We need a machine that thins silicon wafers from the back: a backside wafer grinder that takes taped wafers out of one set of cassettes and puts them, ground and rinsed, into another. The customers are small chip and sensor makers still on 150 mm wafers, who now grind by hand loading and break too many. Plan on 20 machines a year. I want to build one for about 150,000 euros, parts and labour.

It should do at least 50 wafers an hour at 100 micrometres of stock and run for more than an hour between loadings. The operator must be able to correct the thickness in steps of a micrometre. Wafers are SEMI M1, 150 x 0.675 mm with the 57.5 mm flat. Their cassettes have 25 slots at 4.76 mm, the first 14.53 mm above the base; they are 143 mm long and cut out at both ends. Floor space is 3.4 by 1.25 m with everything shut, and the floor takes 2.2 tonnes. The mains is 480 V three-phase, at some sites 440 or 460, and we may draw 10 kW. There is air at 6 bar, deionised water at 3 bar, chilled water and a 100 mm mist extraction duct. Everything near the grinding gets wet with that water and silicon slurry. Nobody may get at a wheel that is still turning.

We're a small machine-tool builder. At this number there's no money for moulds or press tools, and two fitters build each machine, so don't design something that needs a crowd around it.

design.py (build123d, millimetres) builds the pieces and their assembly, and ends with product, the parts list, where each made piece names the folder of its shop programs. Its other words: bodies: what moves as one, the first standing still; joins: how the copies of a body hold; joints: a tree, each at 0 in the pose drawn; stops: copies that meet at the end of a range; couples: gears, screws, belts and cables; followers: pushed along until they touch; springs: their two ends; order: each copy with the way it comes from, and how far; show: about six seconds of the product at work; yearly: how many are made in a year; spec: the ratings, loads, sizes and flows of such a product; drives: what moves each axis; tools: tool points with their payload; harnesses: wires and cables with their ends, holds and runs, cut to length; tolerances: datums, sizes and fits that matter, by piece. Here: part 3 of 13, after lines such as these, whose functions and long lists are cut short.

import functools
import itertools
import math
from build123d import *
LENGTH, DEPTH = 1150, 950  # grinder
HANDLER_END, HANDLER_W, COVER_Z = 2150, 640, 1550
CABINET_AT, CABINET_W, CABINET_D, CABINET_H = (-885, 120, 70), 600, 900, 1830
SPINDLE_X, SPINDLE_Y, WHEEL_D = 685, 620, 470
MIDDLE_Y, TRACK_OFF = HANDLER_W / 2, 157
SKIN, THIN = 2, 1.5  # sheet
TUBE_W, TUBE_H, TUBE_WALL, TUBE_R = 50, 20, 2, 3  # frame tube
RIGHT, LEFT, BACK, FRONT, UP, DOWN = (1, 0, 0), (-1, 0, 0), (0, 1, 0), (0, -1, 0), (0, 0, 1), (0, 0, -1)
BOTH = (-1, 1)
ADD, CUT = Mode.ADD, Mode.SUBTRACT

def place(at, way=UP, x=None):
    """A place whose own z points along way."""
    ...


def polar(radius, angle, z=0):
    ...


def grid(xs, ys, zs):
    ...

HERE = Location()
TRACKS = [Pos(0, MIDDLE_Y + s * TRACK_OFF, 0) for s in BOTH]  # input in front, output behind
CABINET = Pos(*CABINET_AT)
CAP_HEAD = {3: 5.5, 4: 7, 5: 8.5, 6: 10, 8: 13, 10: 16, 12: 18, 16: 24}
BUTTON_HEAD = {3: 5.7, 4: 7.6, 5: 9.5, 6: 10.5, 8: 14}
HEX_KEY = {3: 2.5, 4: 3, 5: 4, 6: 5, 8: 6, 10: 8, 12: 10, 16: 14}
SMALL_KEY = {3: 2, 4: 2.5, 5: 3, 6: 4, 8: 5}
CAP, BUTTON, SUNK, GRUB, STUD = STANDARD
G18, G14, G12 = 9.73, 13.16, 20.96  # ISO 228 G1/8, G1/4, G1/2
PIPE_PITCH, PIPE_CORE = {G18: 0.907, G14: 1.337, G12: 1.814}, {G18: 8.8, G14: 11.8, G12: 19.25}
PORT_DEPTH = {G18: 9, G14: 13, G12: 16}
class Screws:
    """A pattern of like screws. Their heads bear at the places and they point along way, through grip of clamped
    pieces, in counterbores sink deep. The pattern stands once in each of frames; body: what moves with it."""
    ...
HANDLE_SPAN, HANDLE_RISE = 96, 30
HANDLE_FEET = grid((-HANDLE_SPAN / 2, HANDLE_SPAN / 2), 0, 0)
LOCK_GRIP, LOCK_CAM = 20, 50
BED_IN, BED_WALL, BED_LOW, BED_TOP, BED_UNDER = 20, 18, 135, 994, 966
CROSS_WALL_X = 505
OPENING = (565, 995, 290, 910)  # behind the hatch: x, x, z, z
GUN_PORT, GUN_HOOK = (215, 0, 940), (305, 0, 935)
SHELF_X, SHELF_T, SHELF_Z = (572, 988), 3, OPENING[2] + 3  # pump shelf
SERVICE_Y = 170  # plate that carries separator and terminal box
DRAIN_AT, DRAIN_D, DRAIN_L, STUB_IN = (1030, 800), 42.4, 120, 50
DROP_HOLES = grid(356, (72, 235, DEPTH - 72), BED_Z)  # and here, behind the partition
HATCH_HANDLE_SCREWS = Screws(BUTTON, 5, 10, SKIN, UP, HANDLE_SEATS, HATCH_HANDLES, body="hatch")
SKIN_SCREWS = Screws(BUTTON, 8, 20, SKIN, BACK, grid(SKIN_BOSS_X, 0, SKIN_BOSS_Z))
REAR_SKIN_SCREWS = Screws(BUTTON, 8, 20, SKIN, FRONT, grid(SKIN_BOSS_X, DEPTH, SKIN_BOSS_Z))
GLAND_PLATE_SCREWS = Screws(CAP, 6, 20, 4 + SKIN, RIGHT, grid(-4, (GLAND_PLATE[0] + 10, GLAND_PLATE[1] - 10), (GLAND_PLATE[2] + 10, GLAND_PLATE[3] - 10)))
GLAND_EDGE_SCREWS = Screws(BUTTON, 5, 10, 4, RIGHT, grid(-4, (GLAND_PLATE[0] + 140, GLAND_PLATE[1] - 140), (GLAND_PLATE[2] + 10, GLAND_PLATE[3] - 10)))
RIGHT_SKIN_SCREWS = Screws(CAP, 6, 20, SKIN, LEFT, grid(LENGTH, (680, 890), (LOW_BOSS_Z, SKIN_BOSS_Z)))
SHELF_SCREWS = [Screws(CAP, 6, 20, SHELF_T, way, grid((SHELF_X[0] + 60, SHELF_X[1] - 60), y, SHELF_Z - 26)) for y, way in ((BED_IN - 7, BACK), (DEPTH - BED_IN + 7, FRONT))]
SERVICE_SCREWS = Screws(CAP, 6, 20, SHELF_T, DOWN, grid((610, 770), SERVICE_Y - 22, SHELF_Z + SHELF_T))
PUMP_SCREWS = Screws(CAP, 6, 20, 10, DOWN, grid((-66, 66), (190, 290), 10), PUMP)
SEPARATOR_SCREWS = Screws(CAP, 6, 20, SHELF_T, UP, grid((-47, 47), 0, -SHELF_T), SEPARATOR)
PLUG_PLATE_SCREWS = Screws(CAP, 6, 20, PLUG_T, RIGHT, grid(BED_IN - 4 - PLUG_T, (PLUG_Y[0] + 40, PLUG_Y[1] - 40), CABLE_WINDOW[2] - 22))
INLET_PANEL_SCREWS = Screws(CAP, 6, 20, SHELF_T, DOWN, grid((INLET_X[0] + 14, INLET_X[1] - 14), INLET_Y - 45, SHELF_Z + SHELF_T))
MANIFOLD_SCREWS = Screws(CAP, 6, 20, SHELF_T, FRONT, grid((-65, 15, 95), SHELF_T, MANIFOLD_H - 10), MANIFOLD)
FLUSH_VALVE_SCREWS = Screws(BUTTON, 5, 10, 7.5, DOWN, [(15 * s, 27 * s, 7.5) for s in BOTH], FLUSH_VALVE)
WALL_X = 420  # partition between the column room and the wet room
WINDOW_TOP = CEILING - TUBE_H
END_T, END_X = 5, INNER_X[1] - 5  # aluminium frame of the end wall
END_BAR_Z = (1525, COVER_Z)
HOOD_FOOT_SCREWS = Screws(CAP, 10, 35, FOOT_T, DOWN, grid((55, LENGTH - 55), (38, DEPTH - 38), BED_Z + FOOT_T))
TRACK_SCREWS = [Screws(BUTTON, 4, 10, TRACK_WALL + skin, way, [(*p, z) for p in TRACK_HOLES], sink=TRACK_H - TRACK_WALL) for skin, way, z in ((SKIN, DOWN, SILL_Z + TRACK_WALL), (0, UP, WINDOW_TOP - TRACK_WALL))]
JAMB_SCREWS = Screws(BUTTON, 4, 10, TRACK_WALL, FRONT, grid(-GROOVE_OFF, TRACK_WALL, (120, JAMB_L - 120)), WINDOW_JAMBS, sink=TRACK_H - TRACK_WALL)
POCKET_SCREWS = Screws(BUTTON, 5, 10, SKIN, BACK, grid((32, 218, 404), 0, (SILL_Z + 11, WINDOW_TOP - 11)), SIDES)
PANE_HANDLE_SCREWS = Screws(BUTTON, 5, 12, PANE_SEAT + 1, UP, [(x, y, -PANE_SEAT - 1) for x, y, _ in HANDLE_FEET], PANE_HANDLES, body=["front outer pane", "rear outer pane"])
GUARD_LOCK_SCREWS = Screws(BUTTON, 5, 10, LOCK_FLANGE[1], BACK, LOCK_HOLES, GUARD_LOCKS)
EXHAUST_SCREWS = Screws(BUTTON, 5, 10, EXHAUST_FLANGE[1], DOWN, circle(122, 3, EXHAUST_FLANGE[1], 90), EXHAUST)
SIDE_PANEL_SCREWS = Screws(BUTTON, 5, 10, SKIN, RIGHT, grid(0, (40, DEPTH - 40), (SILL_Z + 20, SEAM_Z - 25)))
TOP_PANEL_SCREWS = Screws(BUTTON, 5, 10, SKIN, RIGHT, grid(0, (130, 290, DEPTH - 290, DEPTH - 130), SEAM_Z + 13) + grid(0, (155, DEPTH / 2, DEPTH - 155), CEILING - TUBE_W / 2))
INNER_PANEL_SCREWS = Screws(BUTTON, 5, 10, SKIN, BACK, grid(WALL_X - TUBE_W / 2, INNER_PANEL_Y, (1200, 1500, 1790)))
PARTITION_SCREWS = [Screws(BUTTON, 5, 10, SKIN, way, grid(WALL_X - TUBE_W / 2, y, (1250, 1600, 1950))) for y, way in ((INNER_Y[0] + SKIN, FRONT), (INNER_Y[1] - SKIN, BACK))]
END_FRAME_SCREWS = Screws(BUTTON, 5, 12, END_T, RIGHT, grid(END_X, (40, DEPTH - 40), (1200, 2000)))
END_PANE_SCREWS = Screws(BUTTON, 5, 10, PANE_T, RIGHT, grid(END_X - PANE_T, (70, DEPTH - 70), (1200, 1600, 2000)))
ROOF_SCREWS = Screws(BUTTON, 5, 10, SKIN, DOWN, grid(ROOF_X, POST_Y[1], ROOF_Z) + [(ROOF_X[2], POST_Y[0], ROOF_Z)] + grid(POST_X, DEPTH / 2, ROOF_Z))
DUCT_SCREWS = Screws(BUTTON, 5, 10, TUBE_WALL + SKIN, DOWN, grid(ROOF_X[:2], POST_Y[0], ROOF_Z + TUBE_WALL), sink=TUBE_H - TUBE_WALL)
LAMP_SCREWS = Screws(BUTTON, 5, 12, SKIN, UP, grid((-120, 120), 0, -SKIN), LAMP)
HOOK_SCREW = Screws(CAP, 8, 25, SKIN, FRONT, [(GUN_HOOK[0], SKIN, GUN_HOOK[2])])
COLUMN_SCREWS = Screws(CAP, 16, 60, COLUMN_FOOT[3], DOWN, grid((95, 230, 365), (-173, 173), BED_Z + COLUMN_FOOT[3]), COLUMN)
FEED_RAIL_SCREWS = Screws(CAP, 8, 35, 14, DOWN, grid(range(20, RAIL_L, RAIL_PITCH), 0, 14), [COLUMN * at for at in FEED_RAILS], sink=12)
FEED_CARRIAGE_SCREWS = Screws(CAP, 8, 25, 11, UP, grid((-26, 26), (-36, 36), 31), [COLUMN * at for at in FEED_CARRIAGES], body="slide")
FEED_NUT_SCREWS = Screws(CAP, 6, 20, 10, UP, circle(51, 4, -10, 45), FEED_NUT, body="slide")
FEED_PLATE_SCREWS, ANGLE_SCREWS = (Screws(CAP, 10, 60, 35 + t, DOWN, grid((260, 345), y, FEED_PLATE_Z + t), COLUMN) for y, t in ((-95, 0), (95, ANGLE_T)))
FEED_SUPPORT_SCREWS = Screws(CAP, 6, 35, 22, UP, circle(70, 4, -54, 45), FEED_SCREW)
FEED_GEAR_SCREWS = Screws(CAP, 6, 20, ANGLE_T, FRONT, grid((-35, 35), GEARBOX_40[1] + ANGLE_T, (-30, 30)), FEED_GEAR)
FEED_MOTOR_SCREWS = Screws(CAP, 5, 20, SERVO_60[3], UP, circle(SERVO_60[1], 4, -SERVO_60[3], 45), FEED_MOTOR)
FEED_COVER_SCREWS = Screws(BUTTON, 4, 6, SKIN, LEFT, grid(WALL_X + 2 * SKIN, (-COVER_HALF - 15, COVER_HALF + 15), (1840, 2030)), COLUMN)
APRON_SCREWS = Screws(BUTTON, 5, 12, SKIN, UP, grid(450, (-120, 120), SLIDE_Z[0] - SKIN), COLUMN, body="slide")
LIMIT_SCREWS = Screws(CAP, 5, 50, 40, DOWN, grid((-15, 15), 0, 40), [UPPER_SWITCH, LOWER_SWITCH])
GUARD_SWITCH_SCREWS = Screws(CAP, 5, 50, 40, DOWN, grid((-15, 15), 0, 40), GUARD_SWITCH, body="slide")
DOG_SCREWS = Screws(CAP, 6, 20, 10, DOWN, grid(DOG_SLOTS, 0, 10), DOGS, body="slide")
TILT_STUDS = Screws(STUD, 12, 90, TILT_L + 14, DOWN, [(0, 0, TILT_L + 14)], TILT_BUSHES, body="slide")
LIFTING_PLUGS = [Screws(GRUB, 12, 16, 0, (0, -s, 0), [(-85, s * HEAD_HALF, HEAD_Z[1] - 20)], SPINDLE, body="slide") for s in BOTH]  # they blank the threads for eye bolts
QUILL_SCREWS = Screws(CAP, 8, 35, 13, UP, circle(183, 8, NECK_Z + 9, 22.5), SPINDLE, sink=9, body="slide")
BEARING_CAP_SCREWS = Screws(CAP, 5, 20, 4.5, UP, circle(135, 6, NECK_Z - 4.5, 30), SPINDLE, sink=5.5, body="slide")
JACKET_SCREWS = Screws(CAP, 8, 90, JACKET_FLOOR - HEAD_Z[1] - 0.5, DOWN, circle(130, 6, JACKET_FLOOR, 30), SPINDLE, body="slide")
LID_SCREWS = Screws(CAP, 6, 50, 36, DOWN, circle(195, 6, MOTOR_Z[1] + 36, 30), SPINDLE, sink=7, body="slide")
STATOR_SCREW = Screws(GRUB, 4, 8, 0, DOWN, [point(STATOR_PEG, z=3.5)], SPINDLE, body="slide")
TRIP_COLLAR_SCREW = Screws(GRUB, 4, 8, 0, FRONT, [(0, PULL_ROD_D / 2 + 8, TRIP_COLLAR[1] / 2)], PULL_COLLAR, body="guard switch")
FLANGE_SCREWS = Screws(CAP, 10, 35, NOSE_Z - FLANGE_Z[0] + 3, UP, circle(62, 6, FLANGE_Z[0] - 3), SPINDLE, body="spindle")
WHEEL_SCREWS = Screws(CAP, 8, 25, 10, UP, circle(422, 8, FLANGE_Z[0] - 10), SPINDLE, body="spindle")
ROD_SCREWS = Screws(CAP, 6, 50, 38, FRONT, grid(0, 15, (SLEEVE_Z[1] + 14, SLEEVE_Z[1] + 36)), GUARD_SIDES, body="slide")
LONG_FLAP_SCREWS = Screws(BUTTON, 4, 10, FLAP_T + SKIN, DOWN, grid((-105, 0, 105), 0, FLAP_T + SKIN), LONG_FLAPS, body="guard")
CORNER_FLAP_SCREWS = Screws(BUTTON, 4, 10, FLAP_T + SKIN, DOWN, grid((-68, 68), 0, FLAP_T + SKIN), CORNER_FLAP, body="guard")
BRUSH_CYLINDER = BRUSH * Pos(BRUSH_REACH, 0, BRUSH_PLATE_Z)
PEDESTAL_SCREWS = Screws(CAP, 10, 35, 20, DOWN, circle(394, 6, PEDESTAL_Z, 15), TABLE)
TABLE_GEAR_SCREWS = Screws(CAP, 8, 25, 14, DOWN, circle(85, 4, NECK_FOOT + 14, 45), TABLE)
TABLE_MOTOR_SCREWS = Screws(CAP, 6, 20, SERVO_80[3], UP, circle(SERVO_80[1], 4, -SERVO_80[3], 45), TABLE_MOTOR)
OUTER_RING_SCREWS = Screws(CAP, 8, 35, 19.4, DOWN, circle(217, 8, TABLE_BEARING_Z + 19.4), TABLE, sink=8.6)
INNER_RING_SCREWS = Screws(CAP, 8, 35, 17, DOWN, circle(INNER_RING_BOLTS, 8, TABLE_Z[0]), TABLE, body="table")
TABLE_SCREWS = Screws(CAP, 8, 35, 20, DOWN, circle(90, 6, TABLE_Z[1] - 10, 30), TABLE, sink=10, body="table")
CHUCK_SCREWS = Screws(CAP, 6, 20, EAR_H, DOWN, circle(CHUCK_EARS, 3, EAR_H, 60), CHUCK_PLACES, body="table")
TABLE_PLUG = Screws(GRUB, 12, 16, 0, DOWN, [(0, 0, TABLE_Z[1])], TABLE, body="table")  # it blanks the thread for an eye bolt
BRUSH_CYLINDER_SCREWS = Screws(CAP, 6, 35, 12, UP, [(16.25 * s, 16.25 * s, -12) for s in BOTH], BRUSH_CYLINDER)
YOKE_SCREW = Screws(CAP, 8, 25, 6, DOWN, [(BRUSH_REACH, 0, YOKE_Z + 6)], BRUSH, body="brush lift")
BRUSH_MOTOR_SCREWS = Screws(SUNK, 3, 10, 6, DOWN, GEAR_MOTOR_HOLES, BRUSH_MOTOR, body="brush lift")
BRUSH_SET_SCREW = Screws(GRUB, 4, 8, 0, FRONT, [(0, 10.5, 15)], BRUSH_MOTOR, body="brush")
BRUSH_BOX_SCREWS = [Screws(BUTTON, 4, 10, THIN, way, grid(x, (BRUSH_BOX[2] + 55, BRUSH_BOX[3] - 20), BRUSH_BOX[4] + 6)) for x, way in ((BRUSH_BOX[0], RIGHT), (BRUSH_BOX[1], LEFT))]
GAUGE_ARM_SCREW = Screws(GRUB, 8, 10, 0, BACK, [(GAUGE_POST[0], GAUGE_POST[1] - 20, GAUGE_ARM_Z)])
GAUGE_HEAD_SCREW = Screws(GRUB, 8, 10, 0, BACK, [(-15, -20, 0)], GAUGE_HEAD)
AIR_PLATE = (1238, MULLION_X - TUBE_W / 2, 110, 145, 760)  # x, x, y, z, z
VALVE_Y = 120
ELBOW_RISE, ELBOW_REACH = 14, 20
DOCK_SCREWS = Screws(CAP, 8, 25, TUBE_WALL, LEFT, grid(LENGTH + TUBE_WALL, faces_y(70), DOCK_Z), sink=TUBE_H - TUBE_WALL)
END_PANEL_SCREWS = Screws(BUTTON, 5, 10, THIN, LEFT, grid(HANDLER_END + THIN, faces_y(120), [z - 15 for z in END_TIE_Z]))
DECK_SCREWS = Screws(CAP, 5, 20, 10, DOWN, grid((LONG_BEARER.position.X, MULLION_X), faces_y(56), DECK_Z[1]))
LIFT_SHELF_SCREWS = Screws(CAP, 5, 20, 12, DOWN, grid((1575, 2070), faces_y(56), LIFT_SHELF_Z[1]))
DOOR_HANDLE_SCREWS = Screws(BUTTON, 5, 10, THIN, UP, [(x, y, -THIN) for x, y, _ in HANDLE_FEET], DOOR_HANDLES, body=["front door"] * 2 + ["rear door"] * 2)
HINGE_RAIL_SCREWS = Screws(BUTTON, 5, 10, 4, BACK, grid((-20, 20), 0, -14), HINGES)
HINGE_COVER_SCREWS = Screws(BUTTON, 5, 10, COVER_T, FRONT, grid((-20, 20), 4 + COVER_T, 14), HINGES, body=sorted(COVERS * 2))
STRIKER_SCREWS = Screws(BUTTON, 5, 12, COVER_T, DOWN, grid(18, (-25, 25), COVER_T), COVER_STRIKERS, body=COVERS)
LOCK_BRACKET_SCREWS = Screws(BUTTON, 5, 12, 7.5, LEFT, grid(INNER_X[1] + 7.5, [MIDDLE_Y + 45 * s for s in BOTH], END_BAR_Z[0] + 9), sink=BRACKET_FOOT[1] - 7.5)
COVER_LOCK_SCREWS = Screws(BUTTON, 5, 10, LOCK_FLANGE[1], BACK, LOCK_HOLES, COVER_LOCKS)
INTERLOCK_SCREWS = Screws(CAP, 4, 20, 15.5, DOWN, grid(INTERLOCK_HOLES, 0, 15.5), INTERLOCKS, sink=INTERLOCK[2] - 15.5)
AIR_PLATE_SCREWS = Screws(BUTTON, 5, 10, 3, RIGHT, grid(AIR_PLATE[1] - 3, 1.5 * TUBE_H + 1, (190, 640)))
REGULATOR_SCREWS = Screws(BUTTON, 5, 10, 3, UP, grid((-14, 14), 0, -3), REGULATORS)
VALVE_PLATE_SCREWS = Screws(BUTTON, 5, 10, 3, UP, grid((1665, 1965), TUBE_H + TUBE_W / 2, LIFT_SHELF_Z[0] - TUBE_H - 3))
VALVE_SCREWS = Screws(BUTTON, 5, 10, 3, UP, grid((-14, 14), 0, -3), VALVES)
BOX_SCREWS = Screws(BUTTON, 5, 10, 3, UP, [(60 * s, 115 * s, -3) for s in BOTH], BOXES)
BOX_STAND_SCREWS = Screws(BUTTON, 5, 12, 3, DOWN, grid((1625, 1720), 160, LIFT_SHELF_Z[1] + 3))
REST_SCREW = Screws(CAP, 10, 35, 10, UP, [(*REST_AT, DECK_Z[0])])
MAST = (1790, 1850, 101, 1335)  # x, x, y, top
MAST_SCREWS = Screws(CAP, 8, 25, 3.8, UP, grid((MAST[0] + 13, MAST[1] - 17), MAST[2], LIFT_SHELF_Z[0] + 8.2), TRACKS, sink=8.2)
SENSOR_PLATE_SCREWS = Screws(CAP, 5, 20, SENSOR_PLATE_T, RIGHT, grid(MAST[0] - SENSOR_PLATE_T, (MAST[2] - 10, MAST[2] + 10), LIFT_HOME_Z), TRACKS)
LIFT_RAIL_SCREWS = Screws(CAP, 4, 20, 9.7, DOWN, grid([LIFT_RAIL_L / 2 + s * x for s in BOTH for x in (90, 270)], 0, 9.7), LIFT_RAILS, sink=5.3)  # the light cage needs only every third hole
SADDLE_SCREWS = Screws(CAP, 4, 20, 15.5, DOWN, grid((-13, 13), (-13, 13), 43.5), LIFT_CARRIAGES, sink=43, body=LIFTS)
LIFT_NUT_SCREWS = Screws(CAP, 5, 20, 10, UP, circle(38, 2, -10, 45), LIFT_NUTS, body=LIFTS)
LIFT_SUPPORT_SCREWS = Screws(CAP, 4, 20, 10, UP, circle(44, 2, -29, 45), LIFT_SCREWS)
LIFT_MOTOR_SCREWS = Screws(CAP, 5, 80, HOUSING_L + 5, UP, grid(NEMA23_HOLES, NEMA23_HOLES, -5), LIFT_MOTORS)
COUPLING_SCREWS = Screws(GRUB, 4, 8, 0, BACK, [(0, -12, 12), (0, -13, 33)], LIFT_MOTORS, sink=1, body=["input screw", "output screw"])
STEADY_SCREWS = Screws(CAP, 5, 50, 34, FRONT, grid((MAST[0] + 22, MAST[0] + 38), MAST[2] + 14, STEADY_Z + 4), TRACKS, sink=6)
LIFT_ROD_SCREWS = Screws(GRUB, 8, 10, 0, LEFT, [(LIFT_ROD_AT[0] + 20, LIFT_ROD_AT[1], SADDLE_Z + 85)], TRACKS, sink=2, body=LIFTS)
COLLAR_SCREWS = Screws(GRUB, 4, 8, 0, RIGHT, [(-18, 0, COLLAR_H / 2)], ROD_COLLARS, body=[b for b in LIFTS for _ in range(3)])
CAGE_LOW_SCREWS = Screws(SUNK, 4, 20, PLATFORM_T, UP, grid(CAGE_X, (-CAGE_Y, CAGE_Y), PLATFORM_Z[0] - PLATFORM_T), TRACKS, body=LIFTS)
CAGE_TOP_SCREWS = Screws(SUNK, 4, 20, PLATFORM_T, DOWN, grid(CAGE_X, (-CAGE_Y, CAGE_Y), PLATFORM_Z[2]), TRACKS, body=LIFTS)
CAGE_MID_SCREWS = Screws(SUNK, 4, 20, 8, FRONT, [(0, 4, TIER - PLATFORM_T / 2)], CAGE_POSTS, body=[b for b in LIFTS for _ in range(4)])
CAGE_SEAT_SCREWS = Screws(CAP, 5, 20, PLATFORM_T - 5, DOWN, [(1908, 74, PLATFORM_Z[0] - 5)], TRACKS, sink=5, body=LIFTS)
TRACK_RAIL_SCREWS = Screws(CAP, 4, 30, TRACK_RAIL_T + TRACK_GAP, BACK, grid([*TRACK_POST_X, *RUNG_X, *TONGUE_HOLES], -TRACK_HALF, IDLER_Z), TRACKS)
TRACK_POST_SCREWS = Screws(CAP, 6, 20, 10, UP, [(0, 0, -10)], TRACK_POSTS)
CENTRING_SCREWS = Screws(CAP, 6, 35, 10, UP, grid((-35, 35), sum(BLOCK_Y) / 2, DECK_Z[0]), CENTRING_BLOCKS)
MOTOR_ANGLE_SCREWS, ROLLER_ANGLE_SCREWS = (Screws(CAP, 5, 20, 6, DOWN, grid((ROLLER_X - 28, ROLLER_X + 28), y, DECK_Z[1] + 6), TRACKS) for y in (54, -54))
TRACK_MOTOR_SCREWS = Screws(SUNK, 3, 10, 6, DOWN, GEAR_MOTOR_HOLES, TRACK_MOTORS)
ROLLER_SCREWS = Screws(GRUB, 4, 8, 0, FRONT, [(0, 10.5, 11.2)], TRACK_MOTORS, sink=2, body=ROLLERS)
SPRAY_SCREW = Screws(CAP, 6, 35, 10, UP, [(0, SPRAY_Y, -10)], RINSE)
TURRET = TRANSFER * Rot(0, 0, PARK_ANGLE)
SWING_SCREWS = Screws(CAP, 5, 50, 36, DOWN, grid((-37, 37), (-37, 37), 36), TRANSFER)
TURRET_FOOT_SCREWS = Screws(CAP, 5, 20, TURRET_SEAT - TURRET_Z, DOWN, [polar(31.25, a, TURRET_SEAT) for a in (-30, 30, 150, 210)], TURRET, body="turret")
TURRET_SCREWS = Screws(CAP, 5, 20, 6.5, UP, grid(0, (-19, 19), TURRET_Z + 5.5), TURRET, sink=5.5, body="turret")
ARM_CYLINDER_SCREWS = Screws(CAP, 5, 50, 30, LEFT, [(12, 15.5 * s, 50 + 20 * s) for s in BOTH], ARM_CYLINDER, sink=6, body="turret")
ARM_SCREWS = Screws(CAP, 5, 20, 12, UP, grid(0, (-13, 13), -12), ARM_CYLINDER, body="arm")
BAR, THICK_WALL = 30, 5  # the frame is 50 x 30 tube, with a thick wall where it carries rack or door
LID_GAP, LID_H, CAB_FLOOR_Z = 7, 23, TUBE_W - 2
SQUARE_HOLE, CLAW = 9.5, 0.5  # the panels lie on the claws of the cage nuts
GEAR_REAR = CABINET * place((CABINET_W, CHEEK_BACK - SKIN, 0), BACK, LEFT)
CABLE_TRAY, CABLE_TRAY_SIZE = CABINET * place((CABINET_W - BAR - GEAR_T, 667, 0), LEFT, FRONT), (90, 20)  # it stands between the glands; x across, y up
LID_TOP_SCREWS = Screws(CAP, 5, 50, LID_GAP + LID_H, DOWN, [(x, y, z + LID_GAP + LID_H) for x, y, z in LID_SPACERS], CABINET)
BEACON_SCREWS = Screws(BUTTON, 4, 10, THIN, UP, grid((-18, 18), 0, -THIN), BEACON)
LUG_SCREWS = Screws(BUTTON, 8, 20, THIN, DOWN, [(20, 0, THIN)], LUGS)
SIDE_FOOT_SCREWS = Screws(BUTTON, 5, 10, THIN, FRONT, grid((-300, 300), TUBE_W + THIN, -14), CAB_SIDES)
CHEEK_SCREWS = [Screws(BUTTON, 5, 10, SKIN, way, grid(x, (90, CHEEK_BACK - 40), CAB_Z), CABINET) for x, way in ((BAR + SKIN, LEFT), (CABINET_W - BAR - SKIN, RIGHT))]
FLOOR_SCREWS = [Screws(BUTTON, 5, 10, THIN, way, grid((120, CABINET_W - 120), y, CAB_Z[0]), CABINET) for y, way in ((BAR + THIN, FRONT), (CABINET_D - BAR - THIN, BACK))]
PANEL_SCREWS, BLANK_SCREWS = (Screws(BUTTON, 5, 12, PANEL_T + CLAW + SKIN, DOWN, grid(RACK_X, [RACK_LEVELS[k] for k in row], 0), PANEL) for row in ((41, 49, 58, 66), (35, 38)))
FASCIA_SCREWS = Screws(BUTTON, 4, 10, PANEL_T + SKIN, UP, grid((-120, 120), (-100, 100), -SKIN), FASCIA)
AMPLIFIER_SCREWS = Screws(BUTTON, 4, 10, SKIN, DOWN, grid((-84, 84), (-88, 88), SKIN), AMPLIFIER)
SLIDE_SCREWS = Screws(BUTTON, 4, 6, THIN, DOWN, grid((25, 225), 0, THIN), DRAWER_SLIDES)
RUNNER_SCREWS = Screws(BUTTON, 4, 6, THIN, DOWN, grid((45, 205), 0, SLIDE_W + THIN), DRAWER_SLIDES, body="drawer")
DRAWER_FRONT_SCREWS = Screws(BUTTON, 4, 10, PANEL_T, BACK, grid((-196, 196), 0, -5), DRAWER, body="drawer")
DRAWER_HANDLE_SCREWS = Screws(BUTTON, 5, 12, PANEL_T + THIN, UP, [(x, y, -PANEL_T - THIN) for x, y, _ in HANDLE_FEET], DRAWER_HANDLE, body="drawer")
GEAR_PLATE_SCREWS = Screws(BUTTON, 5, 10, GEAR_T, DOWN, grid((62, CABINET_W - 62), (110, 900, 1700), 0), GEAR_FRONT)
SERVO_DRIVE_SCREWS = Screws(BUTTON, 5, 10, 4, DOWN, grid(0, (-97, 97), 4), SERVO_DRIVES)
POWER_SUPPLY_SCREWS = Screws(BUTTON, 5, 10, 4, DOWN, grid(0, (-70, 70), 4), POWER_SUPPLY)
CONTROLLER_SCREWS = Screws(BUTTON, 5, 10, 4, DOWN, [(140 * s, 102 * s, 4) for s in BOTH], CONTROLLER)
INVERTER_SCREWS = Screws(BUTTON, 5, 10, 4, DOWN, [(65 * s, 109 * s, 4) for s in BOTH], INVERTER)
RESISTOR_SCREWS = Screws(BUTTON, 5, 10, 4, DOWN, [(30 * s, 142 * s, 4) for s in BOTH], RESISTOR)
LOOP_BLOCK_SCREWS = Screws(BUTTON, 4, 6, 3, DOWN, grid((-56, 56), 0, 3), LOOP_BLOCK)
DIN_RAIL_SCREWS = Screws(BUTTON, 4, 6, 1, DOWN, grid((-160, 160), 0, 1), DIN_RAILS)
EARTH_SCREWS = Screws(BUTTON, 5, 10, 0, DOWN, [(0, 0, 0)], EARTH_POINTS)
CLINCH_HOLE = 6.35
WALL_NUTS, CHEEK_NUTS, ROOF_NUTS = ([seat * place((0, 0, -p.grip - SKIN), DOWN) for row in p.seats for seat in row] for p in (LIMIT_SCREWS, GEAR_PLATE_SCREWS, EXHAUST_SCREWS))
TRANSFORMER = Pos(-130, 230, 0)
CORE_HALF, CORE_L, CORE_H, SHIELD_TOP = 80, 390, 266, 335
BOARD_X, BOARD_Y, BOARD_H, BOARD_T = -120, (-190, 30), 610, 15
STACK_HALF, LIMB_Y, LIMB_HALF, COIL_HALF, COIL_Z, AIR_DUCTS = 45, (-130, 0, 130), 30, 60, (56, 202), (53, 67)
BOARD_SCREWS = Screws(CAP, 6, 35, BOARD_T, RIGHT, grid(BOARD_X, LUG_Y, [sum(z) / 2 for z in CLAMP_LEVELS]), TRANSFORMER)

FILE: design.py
LEAD_OUTS = [place((-CORE_HALF - 12, y + 10, 150), way, BACK) for y, way in zip(LIMB_Y, (UP, DOWN, UP))]  # where each coil's leads leave it
BOARD_TIE = place((BOARD_X + BOARD_T, 10, 400), RIGHT, UP)
STRIP, STRIP_POLES, STRIP_PITCH, STRIP_D, POLE_SIZE = Pos(-13, -168, CORE_H), 8, 18, 70, (15, 50, 26)  # the open terminal strip on the yoke
STRIP_BASE = 5
STRIP_SCREWS = Screws(BUTTON, 4, 10, STRIP_BASE, DOWN, grid((-55, 55), STRIP.position.Y + STRIP_D / 2 - 5, CORE_H + STRIP_BASE), TRANSFORMER)  # into the channels' flanges
WINDING_ENDS = [STRIP * place((s * STRIP_POLES * STRIP_PITCH / 4, POLE_SIZE[1] / 2, 17), BACK) for s in (1, -1)]  # 480 V, 400 V
SADDLES = [[place((at.position.X, y, CORE_H + 10), UP, BACK) for y in (0, 170)] for at in WINDING_ENDS]  # their cables are tied to these

# ================================================================ sizes: anchors for cable ties
# Each has its bundle's diameter and its place; the bundle lies along the place's x. The bed's are cast cleats, a sheet's are bridges between two slots.
CLEAT, TIE_SLOT, TIE_SPAN, TIE_MOUNT_H = (60, 15, 30), (8, 3.5), 11.5, 5  # the cleat's length, width and height
INSIDE, WET_SIDE = BED_IN + BED_WALL, CROSS_WALL_X + BED_WALL
LIP_X, LIP, LIP_Z = WALL_X - 70, 34, (1830, 1600, 1370, 1140)  # the partition's returned edges
ANCHORS = {
    "Bed": {
        "rear corner": (9, place((WET_SIDE, 750, 860), RIGHT)),
        "cross wall": (18, place((WET_SIDE, 540, 780), RIGHT)),
        "front corner": (18, place((WET_SIDE, 300, 880), RIGHT)),
        "ceiling": (20, place((740, INSIDE, BED_UNDER - 28), BACK)),
        "brush low": (8, place((LENGTH - INSIDE, 610, 620), LEFT)),
        "leak-off": (8, place((LENGTH - INSIDE, 700, 420), LEFT, UP)),
        "brush high": (8, place((LENGTH - INSIDE, 300, 875), LEFT)),
        "services low": (22, place((280, DEPTH - INSIDE, 520), FRONT)),
        "services high": (22, place((100, DEPTH - INSIDE, 780), FRONT, UP)),
        "nozzle low": (8, place((CROSS_WALL_X, 610, 600), LEFT, UP)),
        "nozzle high": (8, place((CROSS_WALL_X, 400, 820), LEFT)),
        "gauge cleat": (6, place((CROSS_WALL_X, 290, 760), LEFT, UP)),
        "gun rear": (8, place((CROSS_WALL_X, 580, 340), LEFT)),
        "gun front": (8, place((CROSS_WALL_X, 280, 340), LEFT)),
        "gun high": (8, place((GUN_PORT[0], INSIDE, 660), BACK, UP)),
        "table cleat": (12, place((CROSS_WALL_X, 400, 560), LEFT)),
        "spindle cleat": (14, place((250, 310, BED_UNDER), DOWN)),
        "feed cleat": (13, place((250, 265, BED_UNDER), DOWN)),
        "loading low": (8, place((WET_SIDE, 610, 560), RIGHT, UP)),
        "loading high": (8, place((850, SPINDLE_Y + CLEAT[1] / 2, OPENING[3] + 15), DOWN))},
    "Pump shelf": {
        "seal water": (8, place((600, 560, SHELF_Z), UP, BACK)),
        "pump lead": (9, place((650, 560, SHELF_Z), UP, BACK)),
        "exhaust": (16, place((740, 590, SHELF_Z), UP, BACK)),
        "supplies": (17, place((950, 610, SHELF_Z)))},
    "Service plate": {
        "beside separator": (15, place((606, SERVICE_Y, 700), FRONT, UP)),
        "table bridge": (14, place((615, SERVICE_Y + SHELF_T, 755), BACK)),
        **{f"{line} {side}": (15, place((x, SERVICE_Y + SHELF_T, z), BACK)) for line, z in (("steppers", 600), ("handler", 560)) for side, x in (("right", 785), ("left", 610))}},

    "Partition": {f"{face} lip {k}": (d, place((LIP_X + SKIN, hole[1], z), RIGHT, UP))
                  for face, hole, sizes in (("front", DROP_HOLES[0], (12, 12, 12, 12)), ("rear", DROP_HOLES[2], (8, 8, 12, 12))) for k, (z, d) in enumerate(zip(LIP_Z, sizes), 1)},
    "Air plate": {
        **{f"{line} bay": (15, place((1300, AIR_PLATE[2] + SHELF_T, z), BACK)) for line, z in (("steppers", 610), ("handler", 570))},
        "arm air": (8, place((1258, AIR_PLATE[2], 300), FRONT)),
        "spray water": (8, place((1470, AIR_PLATE[2] + SHELF_T, 400), BACK, UP))},
    "Valve plate": {
        **{f"coils {k}": (d, place((x, VALVE_Y, 412), FRONT)) for k, (x, d) in enumerate(((1640, 14), (1820, 13), (2000, 7)), 1)},
        "spray valve": (8, place((1725, VALVE_Y + SHELF_T, 210), BACK)),
        "arm switches": (4, place((1580, VALVE_Y + SHELF_T, 320), BACK, UP))},
    "Cabinet floor": {f"{line} floor": (d, CABINET * place((x, 370, CAB_FLOOR_Z), UP, BACK))
                      for line, x, d in (("pump", 115, 9), ("grinder", 192, 13), ("feed", 228, 9), ("encoders", 272, 13), ("handler", 305, 15), ("table", 355, 8))},
    "Cable tray": {f"{line} tray {k}": (d, CABLE_TRAY * place((x, z, 0), UP, BACK))
                   for line, x, d, levels in (("supply", 22, 14, (430, 700, 970)), ("spindle", -22, 14, (800, 1060)), ("fan", 0, 6, (560, 1600))) for k, z in enumerate(levels, 1)},
    "Mounting plate": {
        "gauge plate": (6, GEAR_REAR * Pos(340, 260, 0)),
        **{f"{line} plate {k}": (d, GEAR_REAR * place((x, z, 0), UP, BACK))
           for line, x, d, levels in (("gauge", 510, 6, (400, 660, 900, 1140)), ("steppers", 305, 15, (450,)), ("power", 95, 13, (520, 260)), ("control", 95, 15, (1460, 1140))) for k, z in enumerate(levels, 1)}},
    "Right rack cheek": {name: (14, CABINET * place((CABINET_W - BAR - SKIN, y, z), LEFT, along)) for name, y, z, along in (("panel", 140, 1470, UP), ("column", 220, 1660, BACK))},
}
TIE_MOUNTS = {  # adhesive ones, each with the piece that it is stuck on
    "brush mount": (5, BRUSH_CYLINDER * place((23.5, -9, 58), RIGHT, UP), "Brush cylinder-1"),
    "turret": (14, TURRET * place((9, 27.5, 235), BACK, UP), "Turret-1"),
    "guard mount": (5, place((WALL_X + SKIN, 860, 1620), RIGHT, UP), "Partition-1"),
    "limit mount": (5, place((WALL_X, 215, 1900), LEFT), "Partition-1"),
    "front rail": (5, place((540, 39, WINDOW_TOP), DOWN), "Top rail-1"),
    "rear rail": (5, place((540, DEPTH - 39, WINDOW_TOP), DOWN), "Top rail-2"),
    "front lock": (5, place((880, 39, WINDOW_TOP), DOWN), "Top rail-1"),
    "rear lock": (5, place((880, DEPTH - 39, WINDOW_TOP), DOWN), "Top rail-2"),
    "end frame": (5, place((END_X + END_T, 68, 1380), RIGHT, UP), "End frame-1"),
    "end bar": (5, place((END_X + END_T, 68, END_BAR_Z[0] - 25), RIGHT, (0, 0.6, 0.8)), "End frame-1"),
    "mast": (14, TRACKS[0] * place((MAST[0], MAST[2], 620), LEFT, UP), "Lift mast-1"),
    "end panel": (4, place((HANDLER_END, MIDDLE_Y, 640), LEFT, UP), "End panel-1"),
}


# ================================================================ features, used inside BuildPart
def block(x0, x1, y0, y1, z0, z1, mode=ADD, r=0, along="z"):
    """A block or pocket between two corners, its edges along one axis rounded by r."""
    (x0, x1), (y0, y1), (z0, z1) = sorted((x0, x1)), sorted((y0, y1)), sorted((z0, z1))
    if r:
        u0, u1, v0, v1, w0, w1 = {"z": (x0, x1, y0, y1, z0, z1), "y": (x0, x1, z0, z1, y0, y1), "x": (y0, y1, z0, z1, x0, x1)}[along]
        return prism([(u0, v0, r), (u1, v0, r), (u1, v1, r), (u0, v1, r)], along, w0, w1, mode)
    with Locations((x0, y0, z0)):
        Box(x1 - x0, y1 - y0, z1 - z0, align=Align.MIN, mode=mode)


def outline(points):
    """A face through corners (u, v) or (u, v, radius)."""
    with BuildSketch(mode=Mode.PRIVATE) as sketch:
        with BuildLine():
            Polyline(*[p[:2] for p in points], close=True)
        make_face()
        for radius in sorted({p[2] for p in points if len(p) > 2}):
            corners = [p[:2] for p in points if p[2:] == (radius,)]
            fillet([v for v in sketch.vertices() if any(math.dist((v.X, v.Y), c) < 1e-4 for c in corners)], radius)
    return sketch.sketch


def prism(points, along, start, end, mode=ADD):
    """Extrudes an outline: along z its corners are (x, y), along y (x, z), along x (y, z)."""
    plane, way = {"z": (Plane.XY.offset(start), UP), "y": (Plane.XZ.offset(-start), BACK), "x": (Plane.YZ.offset(start), RIGHT)}[along]
    extrude(plane * outline(points), amount=end - start, dir=way, mode=mode)


def turned(points, mode=ADD, at=HERE):
    """Revolves a section of (diameter, z) about z."""
    section = outline([(p[0] / 2, *p[1:]) for p in points])
    revolve(at * (Plane.XZ * section), Axis(at.position, Plane(at).z_dir), mode=mode)


def steps(z, *rows, inside=0):
    """The section of a stepped round piece that starts at z; each row is (diameter, up to z)."""
    points = [(inside, z)]
    for d, top in rows:
        points += [(d, z), (d, top)]
        z = top
    return [*points, (inside, z)]


def eased(section, c=0.5):
    """A turned section with a lead-in chamfer on each edge that looks toward one of its ends."""
    points = []
    for a, (d, z, *radius), b in zip(section[-1:] + section[:-1], section, section[1:] + section[:1]):
        ways = [((q[0] > d) - (q[0] < d), (q[1] > z) - (q[1] < z)) for q in (a, b)]
        across, along = (-sum(v) for v in zip(*ways))
        square = all(0 in way for way in ways) and all(abs(q[0] - d) / 2 + abs(q[1] - z) > 2 * c for q in (a, b))
        hidden = any((q[0] - d) * across >= 0 and (q[1] - z) * along > 0 for q in section)
        points += [(d + 2 * c * u, z + c * v) for u, v in ways] if d and square and along and across and not hidden and not radius else [(d, z, *radius)]
    return points


def boss(d, places, way, length, mode=ADD):
    with Locations(*[place(p, way) for p in (places if isinstance(places, list) else [places])]):
        Cylinder(d / 2, length, align=(Align.CENTER, Align.CENTER, Align.MIN), mode=mode)


def bore(d, places, way, depth):
    boss(d, places, way, depth, CUT)


def snap_peg(d, length, nose, places):
    """Pegs for holes of d, each with a barb that snaps behind a wall of this length."""
    for at in places:
        turned([(0, 0), (d - 0.1, 0), (d - 0.1, length), (d + 0.8, length), (d - 1, length + nose), (0, length + nose)], ADD, at)


def ports(d, places, at=HERE, depth=None):
    """Pipe threads that run along -z from the places; the tap drill goes on to depth."""
    for seat in places:
        turned(steps(-(depth or PORT_DEPTH[d] + 3), (PIPE_CORE[d], -PORT_DEPTH[d]), (d, 0)), CUT, at.inverse() * seat)


def hexagon(flats, z0, z1, mode=ADD):
    prism([polar(flats / math.sqrt(3), 60 * k)[:2] for k in range(6)], "z", z0, z1, mode)


def holes(*patterns, at=HERE):
    """Drills the piece for these screws; at: where it, or each of its copies, stands."""
    box = Compound(solids()).bounding_box(optimal=False)
    for pattern in patterns:
        drill = Solid.revolve(Face(Wire.make_polygon([(d / 2, 0, z) for d, z in pattern.section()])), 360, Axis.Z)
        add([drill.moved(seat) for seat in pattern.within(at, box)], mode=CUT)


def tie_bridges(piece, at=HERE):
    """Two slots at each of a sheet's anchors; at: where the sheet stands."""
    with Locations(*[at.inverse() * seat for _, seat in ANCHORS[piece].values()]), GridLocations(1, TIE_SPAN, 1, 2):
        Box(*TIE_SLOT, 2 * SHELF_T, mode=CUT)


def folded(line, t, r=None):
    """The section of sheet t thick that lies to the left of a line, bent with the inside radius r."""
    r, near, far = r or t, [], []
    ways = [Vector(b[0] - a[0], b[1] - a[1]).normalized() for a, b in zip(line, line[1:])]
    for p, a, b in zip(line, [ways[0], *ways], [*ways, ways[-1]]):
        shift = Vector(-a.Y - b.Y, a.X + b.X) * (t / (1 + a.dot(b)))
        turn = a.cross(b).Z
        radii = [(), ()] if abs(turn) < 1e-6 else [(r + t,), (r,)] if turn > 0 else [(r,), (r + t,)]
        near.append((*p, *radii[0]))
        far.append((p[0] + shift.X, p[1] + shift.Y, *radii[1]))
    return near + far[::-1]


def pan(x0, x1, y0, y1, z, t, left=0, right=0, low=0, high=0, way=-1, short=0, tight=False):
    """Sheet with its outer face at z and flanges of these depths folded toward way; short: the side flanges stop early;
    tight: the flanges meet at the corners, to be welded."""
    edge = 2 * t
    a0, a1, b0, b1 = x0 + edge * bool(left), x1 - edge * bool(right), y0 + edge * bool(low), y1 - edge * bool(high)
    block(a0, a1, b0, b1, z, z + way * t)
    for depth, at, inward, along, span in ((left, x0, 1, "y", (b0 + short, b1 - short)), (right, x1, -1, "y", (b0 + short, b1 - short)), (low, y0, 1, "x", (a0, a1)), (high, y1, -1, "x", (a0, a1))):
        if depth:
            line = [(at, z + way * depth), (at, z), (at + inward * 2 * edge, z)]
            prism(folded(line[::inward * way], t), along, *span)
            if tight:
                prism([line[0], (at, z + way * 3 * t), (at + inward * t, z + way * 3 * t), (at + inward * t, line[0][1])], along, span[0] - t + 0.15, span[1] + t - 0.15)


def frame_tube(length, at, *patterns, w=TUBE_W, h=TUBE_H, wall=TUBE_WALL):
    """A sawn length of rectangular tube along z, drilled for its screws."""
    with BuildPart() as tube:
        with BuildSketch():
            RectangleRounded(w, h, wall + 1)
            RectangleRounded(w - 2 * wall, h - 2 * wall, 1, mode=CUT)
        extrude(amount=length)
        holes(*patterns, at=at)
    return tube.part


def frame_bar(length, at, *patterns, w=TUBE_W, h=TUBE_H):
    """The same in solid bar, where screws carry weight."""
    return flat_piece((-w / 2, w / 2, -h / 2, h / 2, 0, length), *patterns, at=at)


def round_piece(section, *patterns, at=HERE):
    """A turned piece, drilled for its screws."""
    with BuildPart() as piece:
        turned(section)
        holes(*patterns, at=at)
    return piece.part


def flat_piece(box, *patterns, at=HERE, r=0, along="z"):
    """A plate or bar, drilled for its screws."""
    with BuildPart() as piece:
        block(*box, r=r, along=along)
        holes(*patterns, at=at)
    return piece.part


# ================================================================ standard parts
@functools.cache
def make_screw(kind, d, length):
    tip = [(d, 0.5 - length), (d - 1, -length), (0, -length)]
    with BuildPart() as screw:
        if kind == CAP:
            turned([(0, d), (CAP_HEAD[d] - 0.2 * d, d), (CAP_HEAD[d], 0.9 * d), (CAP_HEAD[d], 0), (d, 0), *tip])
            hexagon(HEX_KEY[d], 0.45 * d, d, CUT)
        elif kind == BUTTON:
            turned([(0, 0.55 * d), (0.8 * d, 0.55 * d), (0.8 * BUTTON_HEAD[d], 0.32 * d), (BUTTON_HEAD[d], 0.08 * d), (BUTTON_HEAD[d], 0), (d, 0), *tip])
            hexagon(SMALL_KEY[d], 0.2 * d, d, CUT)
        elif kind == SUNK:
            turned([(0, 0), (2.24 * d, 0), (d, -0.62 * d), *tip])
            hexagon(SMALL_KEY[d], -0.44 * d, 0, CUT)
        else:
            turned([(0, 0), (d, 0), *tip])
            if kind == GRUB:
                hexagon(d / 2, -0.45 * d, 0, CUT)
    return screw.part


def screws(kind, d, length):
    return [seat * make_screw(kind, d, length) for seat in Screws.seats_of(f"{kind} M{d}x{length}")]


def copies(piece, places):
    return [at * piece for at in places]


def make_ring(d, outside, height):
    """A spacer, washer, bush or collar."""
    return round_piece(steps(0, (outside, height), inside=d))


def make_dowel(d, length):
    return round_piece([(0, 0), (0.8 * d, 0), (d, 0.1 * d), (d, length - 0.1 * d), (0.8 * d, length), (0, length)])


def make_nut(d, flats, height):
    with BuildPart() as nut:
        hexagon(flats, 0, height)
        bore(d, (0, 0, 0), UP, height)
    return nut.part


def make_lock_nut(d, outside, height):
    with BuildPart() as nut:
        turned(steps(0, (outside - 8, 1), (outside, height), inside=d))
        with Locations((0, 0, height / 2)):
            with PolarLocations(outside / 2, 4):
                Box(5, outside / 12, height, mode=CUT)
    return nut.part


def make_bearing_ring(d, outside, width, inner):
    """One ring of a rolling bearing; the row of balls is a ridge on the inner ring."""
    pitch, ball, middle = (d + outside) / 2, (outside - d) / 8, width / 2
    if inner:
        return round_piece([(d, 0), (pitch - ball, 0), (pitch - ball, middle - ball), (pitch + 2 * ball, middle), (pitch - ball, middle + ball), (pitch - ball, width), (d, width)])
    return round_piece([(outside, 0), (pitch + ball, 0), (pitch + ball, middle - ball / 3 - 0.04), (pitch + 2 * ball + 0.12, middle), (pitch + ball, middle + ball / 3 + 0.04), (pitch + ball, width), (outside, width)])


def make_key(width, height, length):
    """DIN 6885 A; it lies along z with its back toward +x."""
    with BuildPart() as key:
        with BuildSketch(Plane.YZ):
            SlotOverall(length, width, rotation=90)
        extrude(amount=height)
    return key.part


def make_fitting():
    with BuildPart() as fitting:
        turned(steps(-6, (G18, 0), (13, 7), (15, 18), (12, 21), inside=5))
        hexagon(15, 0, 7)
        bore(5, (0, 0, 0), UP, 8)
        bore(8, (0, 0, 8), UP, 13)
    return fitting.part


def make_large_fitting():
    with BuildPart() as fitting:
        turned(steps(-10, (G12, 0), (24, 26), (21, 30)))
        hexagon(26, 0, 10)
        bore(10, (0, 0, -10), UP, 40)
    return fitting.part


def make_elbow_fitting(d, ways=1):
    """A swivel elbow for one hose, or for two."""
    outlets = [(0, 0, ELBOW_RISE * (k + 1)) for k in range(ways)]
    with BuildPart() as fitting:
        turned(steps(-8, (G14, 0), (d + 7, ELBOW_RISE * ways + 7)))
        hexagon(17, 0, 6)
        boss(d + 5, outlets, FRONT, ELBOW_REACH)
        bore(0.625 * d + 1, (0, 0, -8), UP, ELBOW_RISE * ways + 11)
        bore(0.625 * d, outlets, FRONT, ELBOW_REACH)
    return fitting.part


def make_y_fitting():
    with BuildPart() as fitting:
        turned(steps(-6, (G18, 0), (13, 12)))
        hexagon(15, 0, 7)
        block(-16, 16, -7.5, 7.5, 12, 34, r=7)
        bore(5, (0, 0, -6), UP, 22)
        block(-10, 10, -2.5, 2.5, 15, 21, CUT)
        bore(8, grid((-8, 8), 0, 21), UP, 13)
    return fitting.part


def make_bulkhead_union():
    with BuildPart() as union:
        turned(steps(-21, (12, -18), (14, 0), (15, 18), (12, 21)))
        hexagon(17, 0, 5)
        turned(steps(-21, (8, -8), (5, 8), (8, 21)), CUT)
    return union.part


def make_grease_nipple():
    """Head to DIN 71412 A."""
    with BuildPart() as nipple:
        turned([(0, -16), (12, -16), (12, 5), (6, 5), (5, 7), (6.5, 9), (6.5, 10), (3.2, 12.5), (0, 12.5)])
        hexagon(17, 0, 5)
        turned(steps(-16, (4, -6), (2, 12.5)), CUT)
    return nipple.part


def make_o_ring(d, cord):
    with BuildPart() as ring:
        Torus((d + cord) / 2, cord / 2)
    return ring.part


def make_grommet():
    return round_piece([(9, -4), (13, -4), (15.5, 0), (14, 0), (14, SKIN), (18, SKIN), (18, SKIN + 2), (9, SKIN + 2)])


def make_clinch_nut():
    return round_piece(steps(-0.9, (CLINCH_HOLE, 0), (8.7, 2), inside=5))


def make_cage_nut():
    edge = SQUARE_HOLE / 2 - 0.1
    with BuildPart() as nut:
        block(-6.5, 6.5, -5.5, 5.5, -SKIN - 5, -SKIN, r=1)
        for s in BOTH:
            prism([(s * x, z) for x, z in ((edge - CLAW, -SKIN), (edge, -SKIN), (edge, 0), (edge + 0.8, 0), (edge + 0.3, CLAW), (edge - CLAW, CLAW))], "y", -3.5, 3.5)
        bore(5, (0, 0, 0), DOWN, 8)
    return nut.part


def make_tie_mount():
    with BuildPart() as mount:
        block(-9.5, 9.5, -9.5, 9.5, 0, 1.5, r=2)
        block(-5, 5, -3, 3, 1.5, TIE_MOUNT_H)
        block(-2.6, 2.6, -3, 3, 1.5, 3.5, CUT)
    return mount.part


def make_hose_clip():
    with BuildPart() as clip:
        turned(steps(-6, (DRAIN_D + 9.6, 6), inside=DRAIN_D + 8))
        boss(9, (DRAIN_D / 2 + 8.6, -12, 0), BACK, 24)
    return clip.part


def make_ear_clip():
    with BuildPart() as clip:
        turned(steps(-3.5, (14, 3.5), inside=12.8))
        block(6.6, 9.5, -2.5, 2.5, -3.5, 3.5, r=1)
    return clip.part


def make_gland():
    with BuildPart() as gland:
        turned(steps(-10, (25, 0), (30, 8), (36, 30)))
        hexagon(32, 0, 7)
        bore(19, (0, 0, -10), UP, 40)
        bore(28.5, (0, 0, 10), UP, 20)
    return gland.part


def make_cable_gland():
    with BuildPart() as gland:
        turned([(14, -8), (20, -8), (20, 0), (22, 0), (22, 20), (17, 24), (14, 24)])
        for z in (0, 9):
            hexagon(24, z, z + 6)
        bore(14, (0, 0, 0), UP, 24)
    return gland.part

def make_handle():
    with BuildPart() as handle:
        with BuildLine(Plane.XZ):
            FilletPolyline((-HANDLE_SPAN / 2, 0), (-HANDLE_SPAN / 2, HANDLE_RISE), (HANDLE_SPAN / 2, HANDLE_RISE), (HANDLE_SPAN / 2, 0), radius=12)
        with BuildSketch(Plane.XY):
            with Locations((-HANDLE_SPAN / 2, 0)):
                Circle(5)
        sweep()
        bore(5, HANDLE_FEET, UP, 12)
    return handle.part


def make_lock_barrel():
    with BuildPart() as barrel:
        turned(steps(-LOCK_GRIP + 0.2, (19, 0), (23, 2.5), inside=13.1))
        for s in BOTH:
            block(-10, 10, 8 * s, 10 * s, -LOCK_GRIP, 0, CUT)
    return barrel.part


def make_lock_cam():
    with BuildPart() as cam:
        turned(steps(-LOCK_GRIP - 0.1, (13, 2.5)))
        block(-8, LOCK_CAM, -8, 8, -LOCK_GRIP - 2.1, -LOCK_GRIP - 0.1, r=5)
        block(-4, 4, -1, 1, -10, 2.5, CUT)
    return cam.part


def lock_hole(at):
    """The cam lock's cut-out, 19.2 with two flats."""
    with BuildSketch(mode=Mode.PRIVATE) as hole:
        Circle(9.6)
        Rectangle(20, 16.2, mode=Mode.INTERSECT)
    extrude(at * hole.sketch, amount=-SKIN, mode=CUT)


def make_levelling_foot():
    with BuildPart() as foot:
        turned([(0, 0), (50, 0), (50, 4), (20, 16), (12, 16), (12, 78), (0, 78)])
        hexagon(17, 21, 28)
    return foot.part


def snap_body(w, h, rise, depth, sheet, rim=2):
    """The bezel, body and two catches of a unit that snaps into a cut-out rim smaller all round."""
    a, b = w / 2 - rim - 0.1, h / 2 - rim - 0.1
    block(-w / 2, w / 2, -h / 2, h / 2, 0, rise, r=1)
    block(-a, a, -b, b, -depth, 0)
    for s in BOTH:
        prism([(s * (a - 1), -sheet), (s * (a + 0.6), -sheet), (s * (a - 1), -sheet - 6)], "y", -b / 2, b / 2)


def snap_hole(w, h, at, rim=2):
    with Locations(*at):
        Box(w - 2 * rim, h - 2 * rim, 10, mode=CUT)
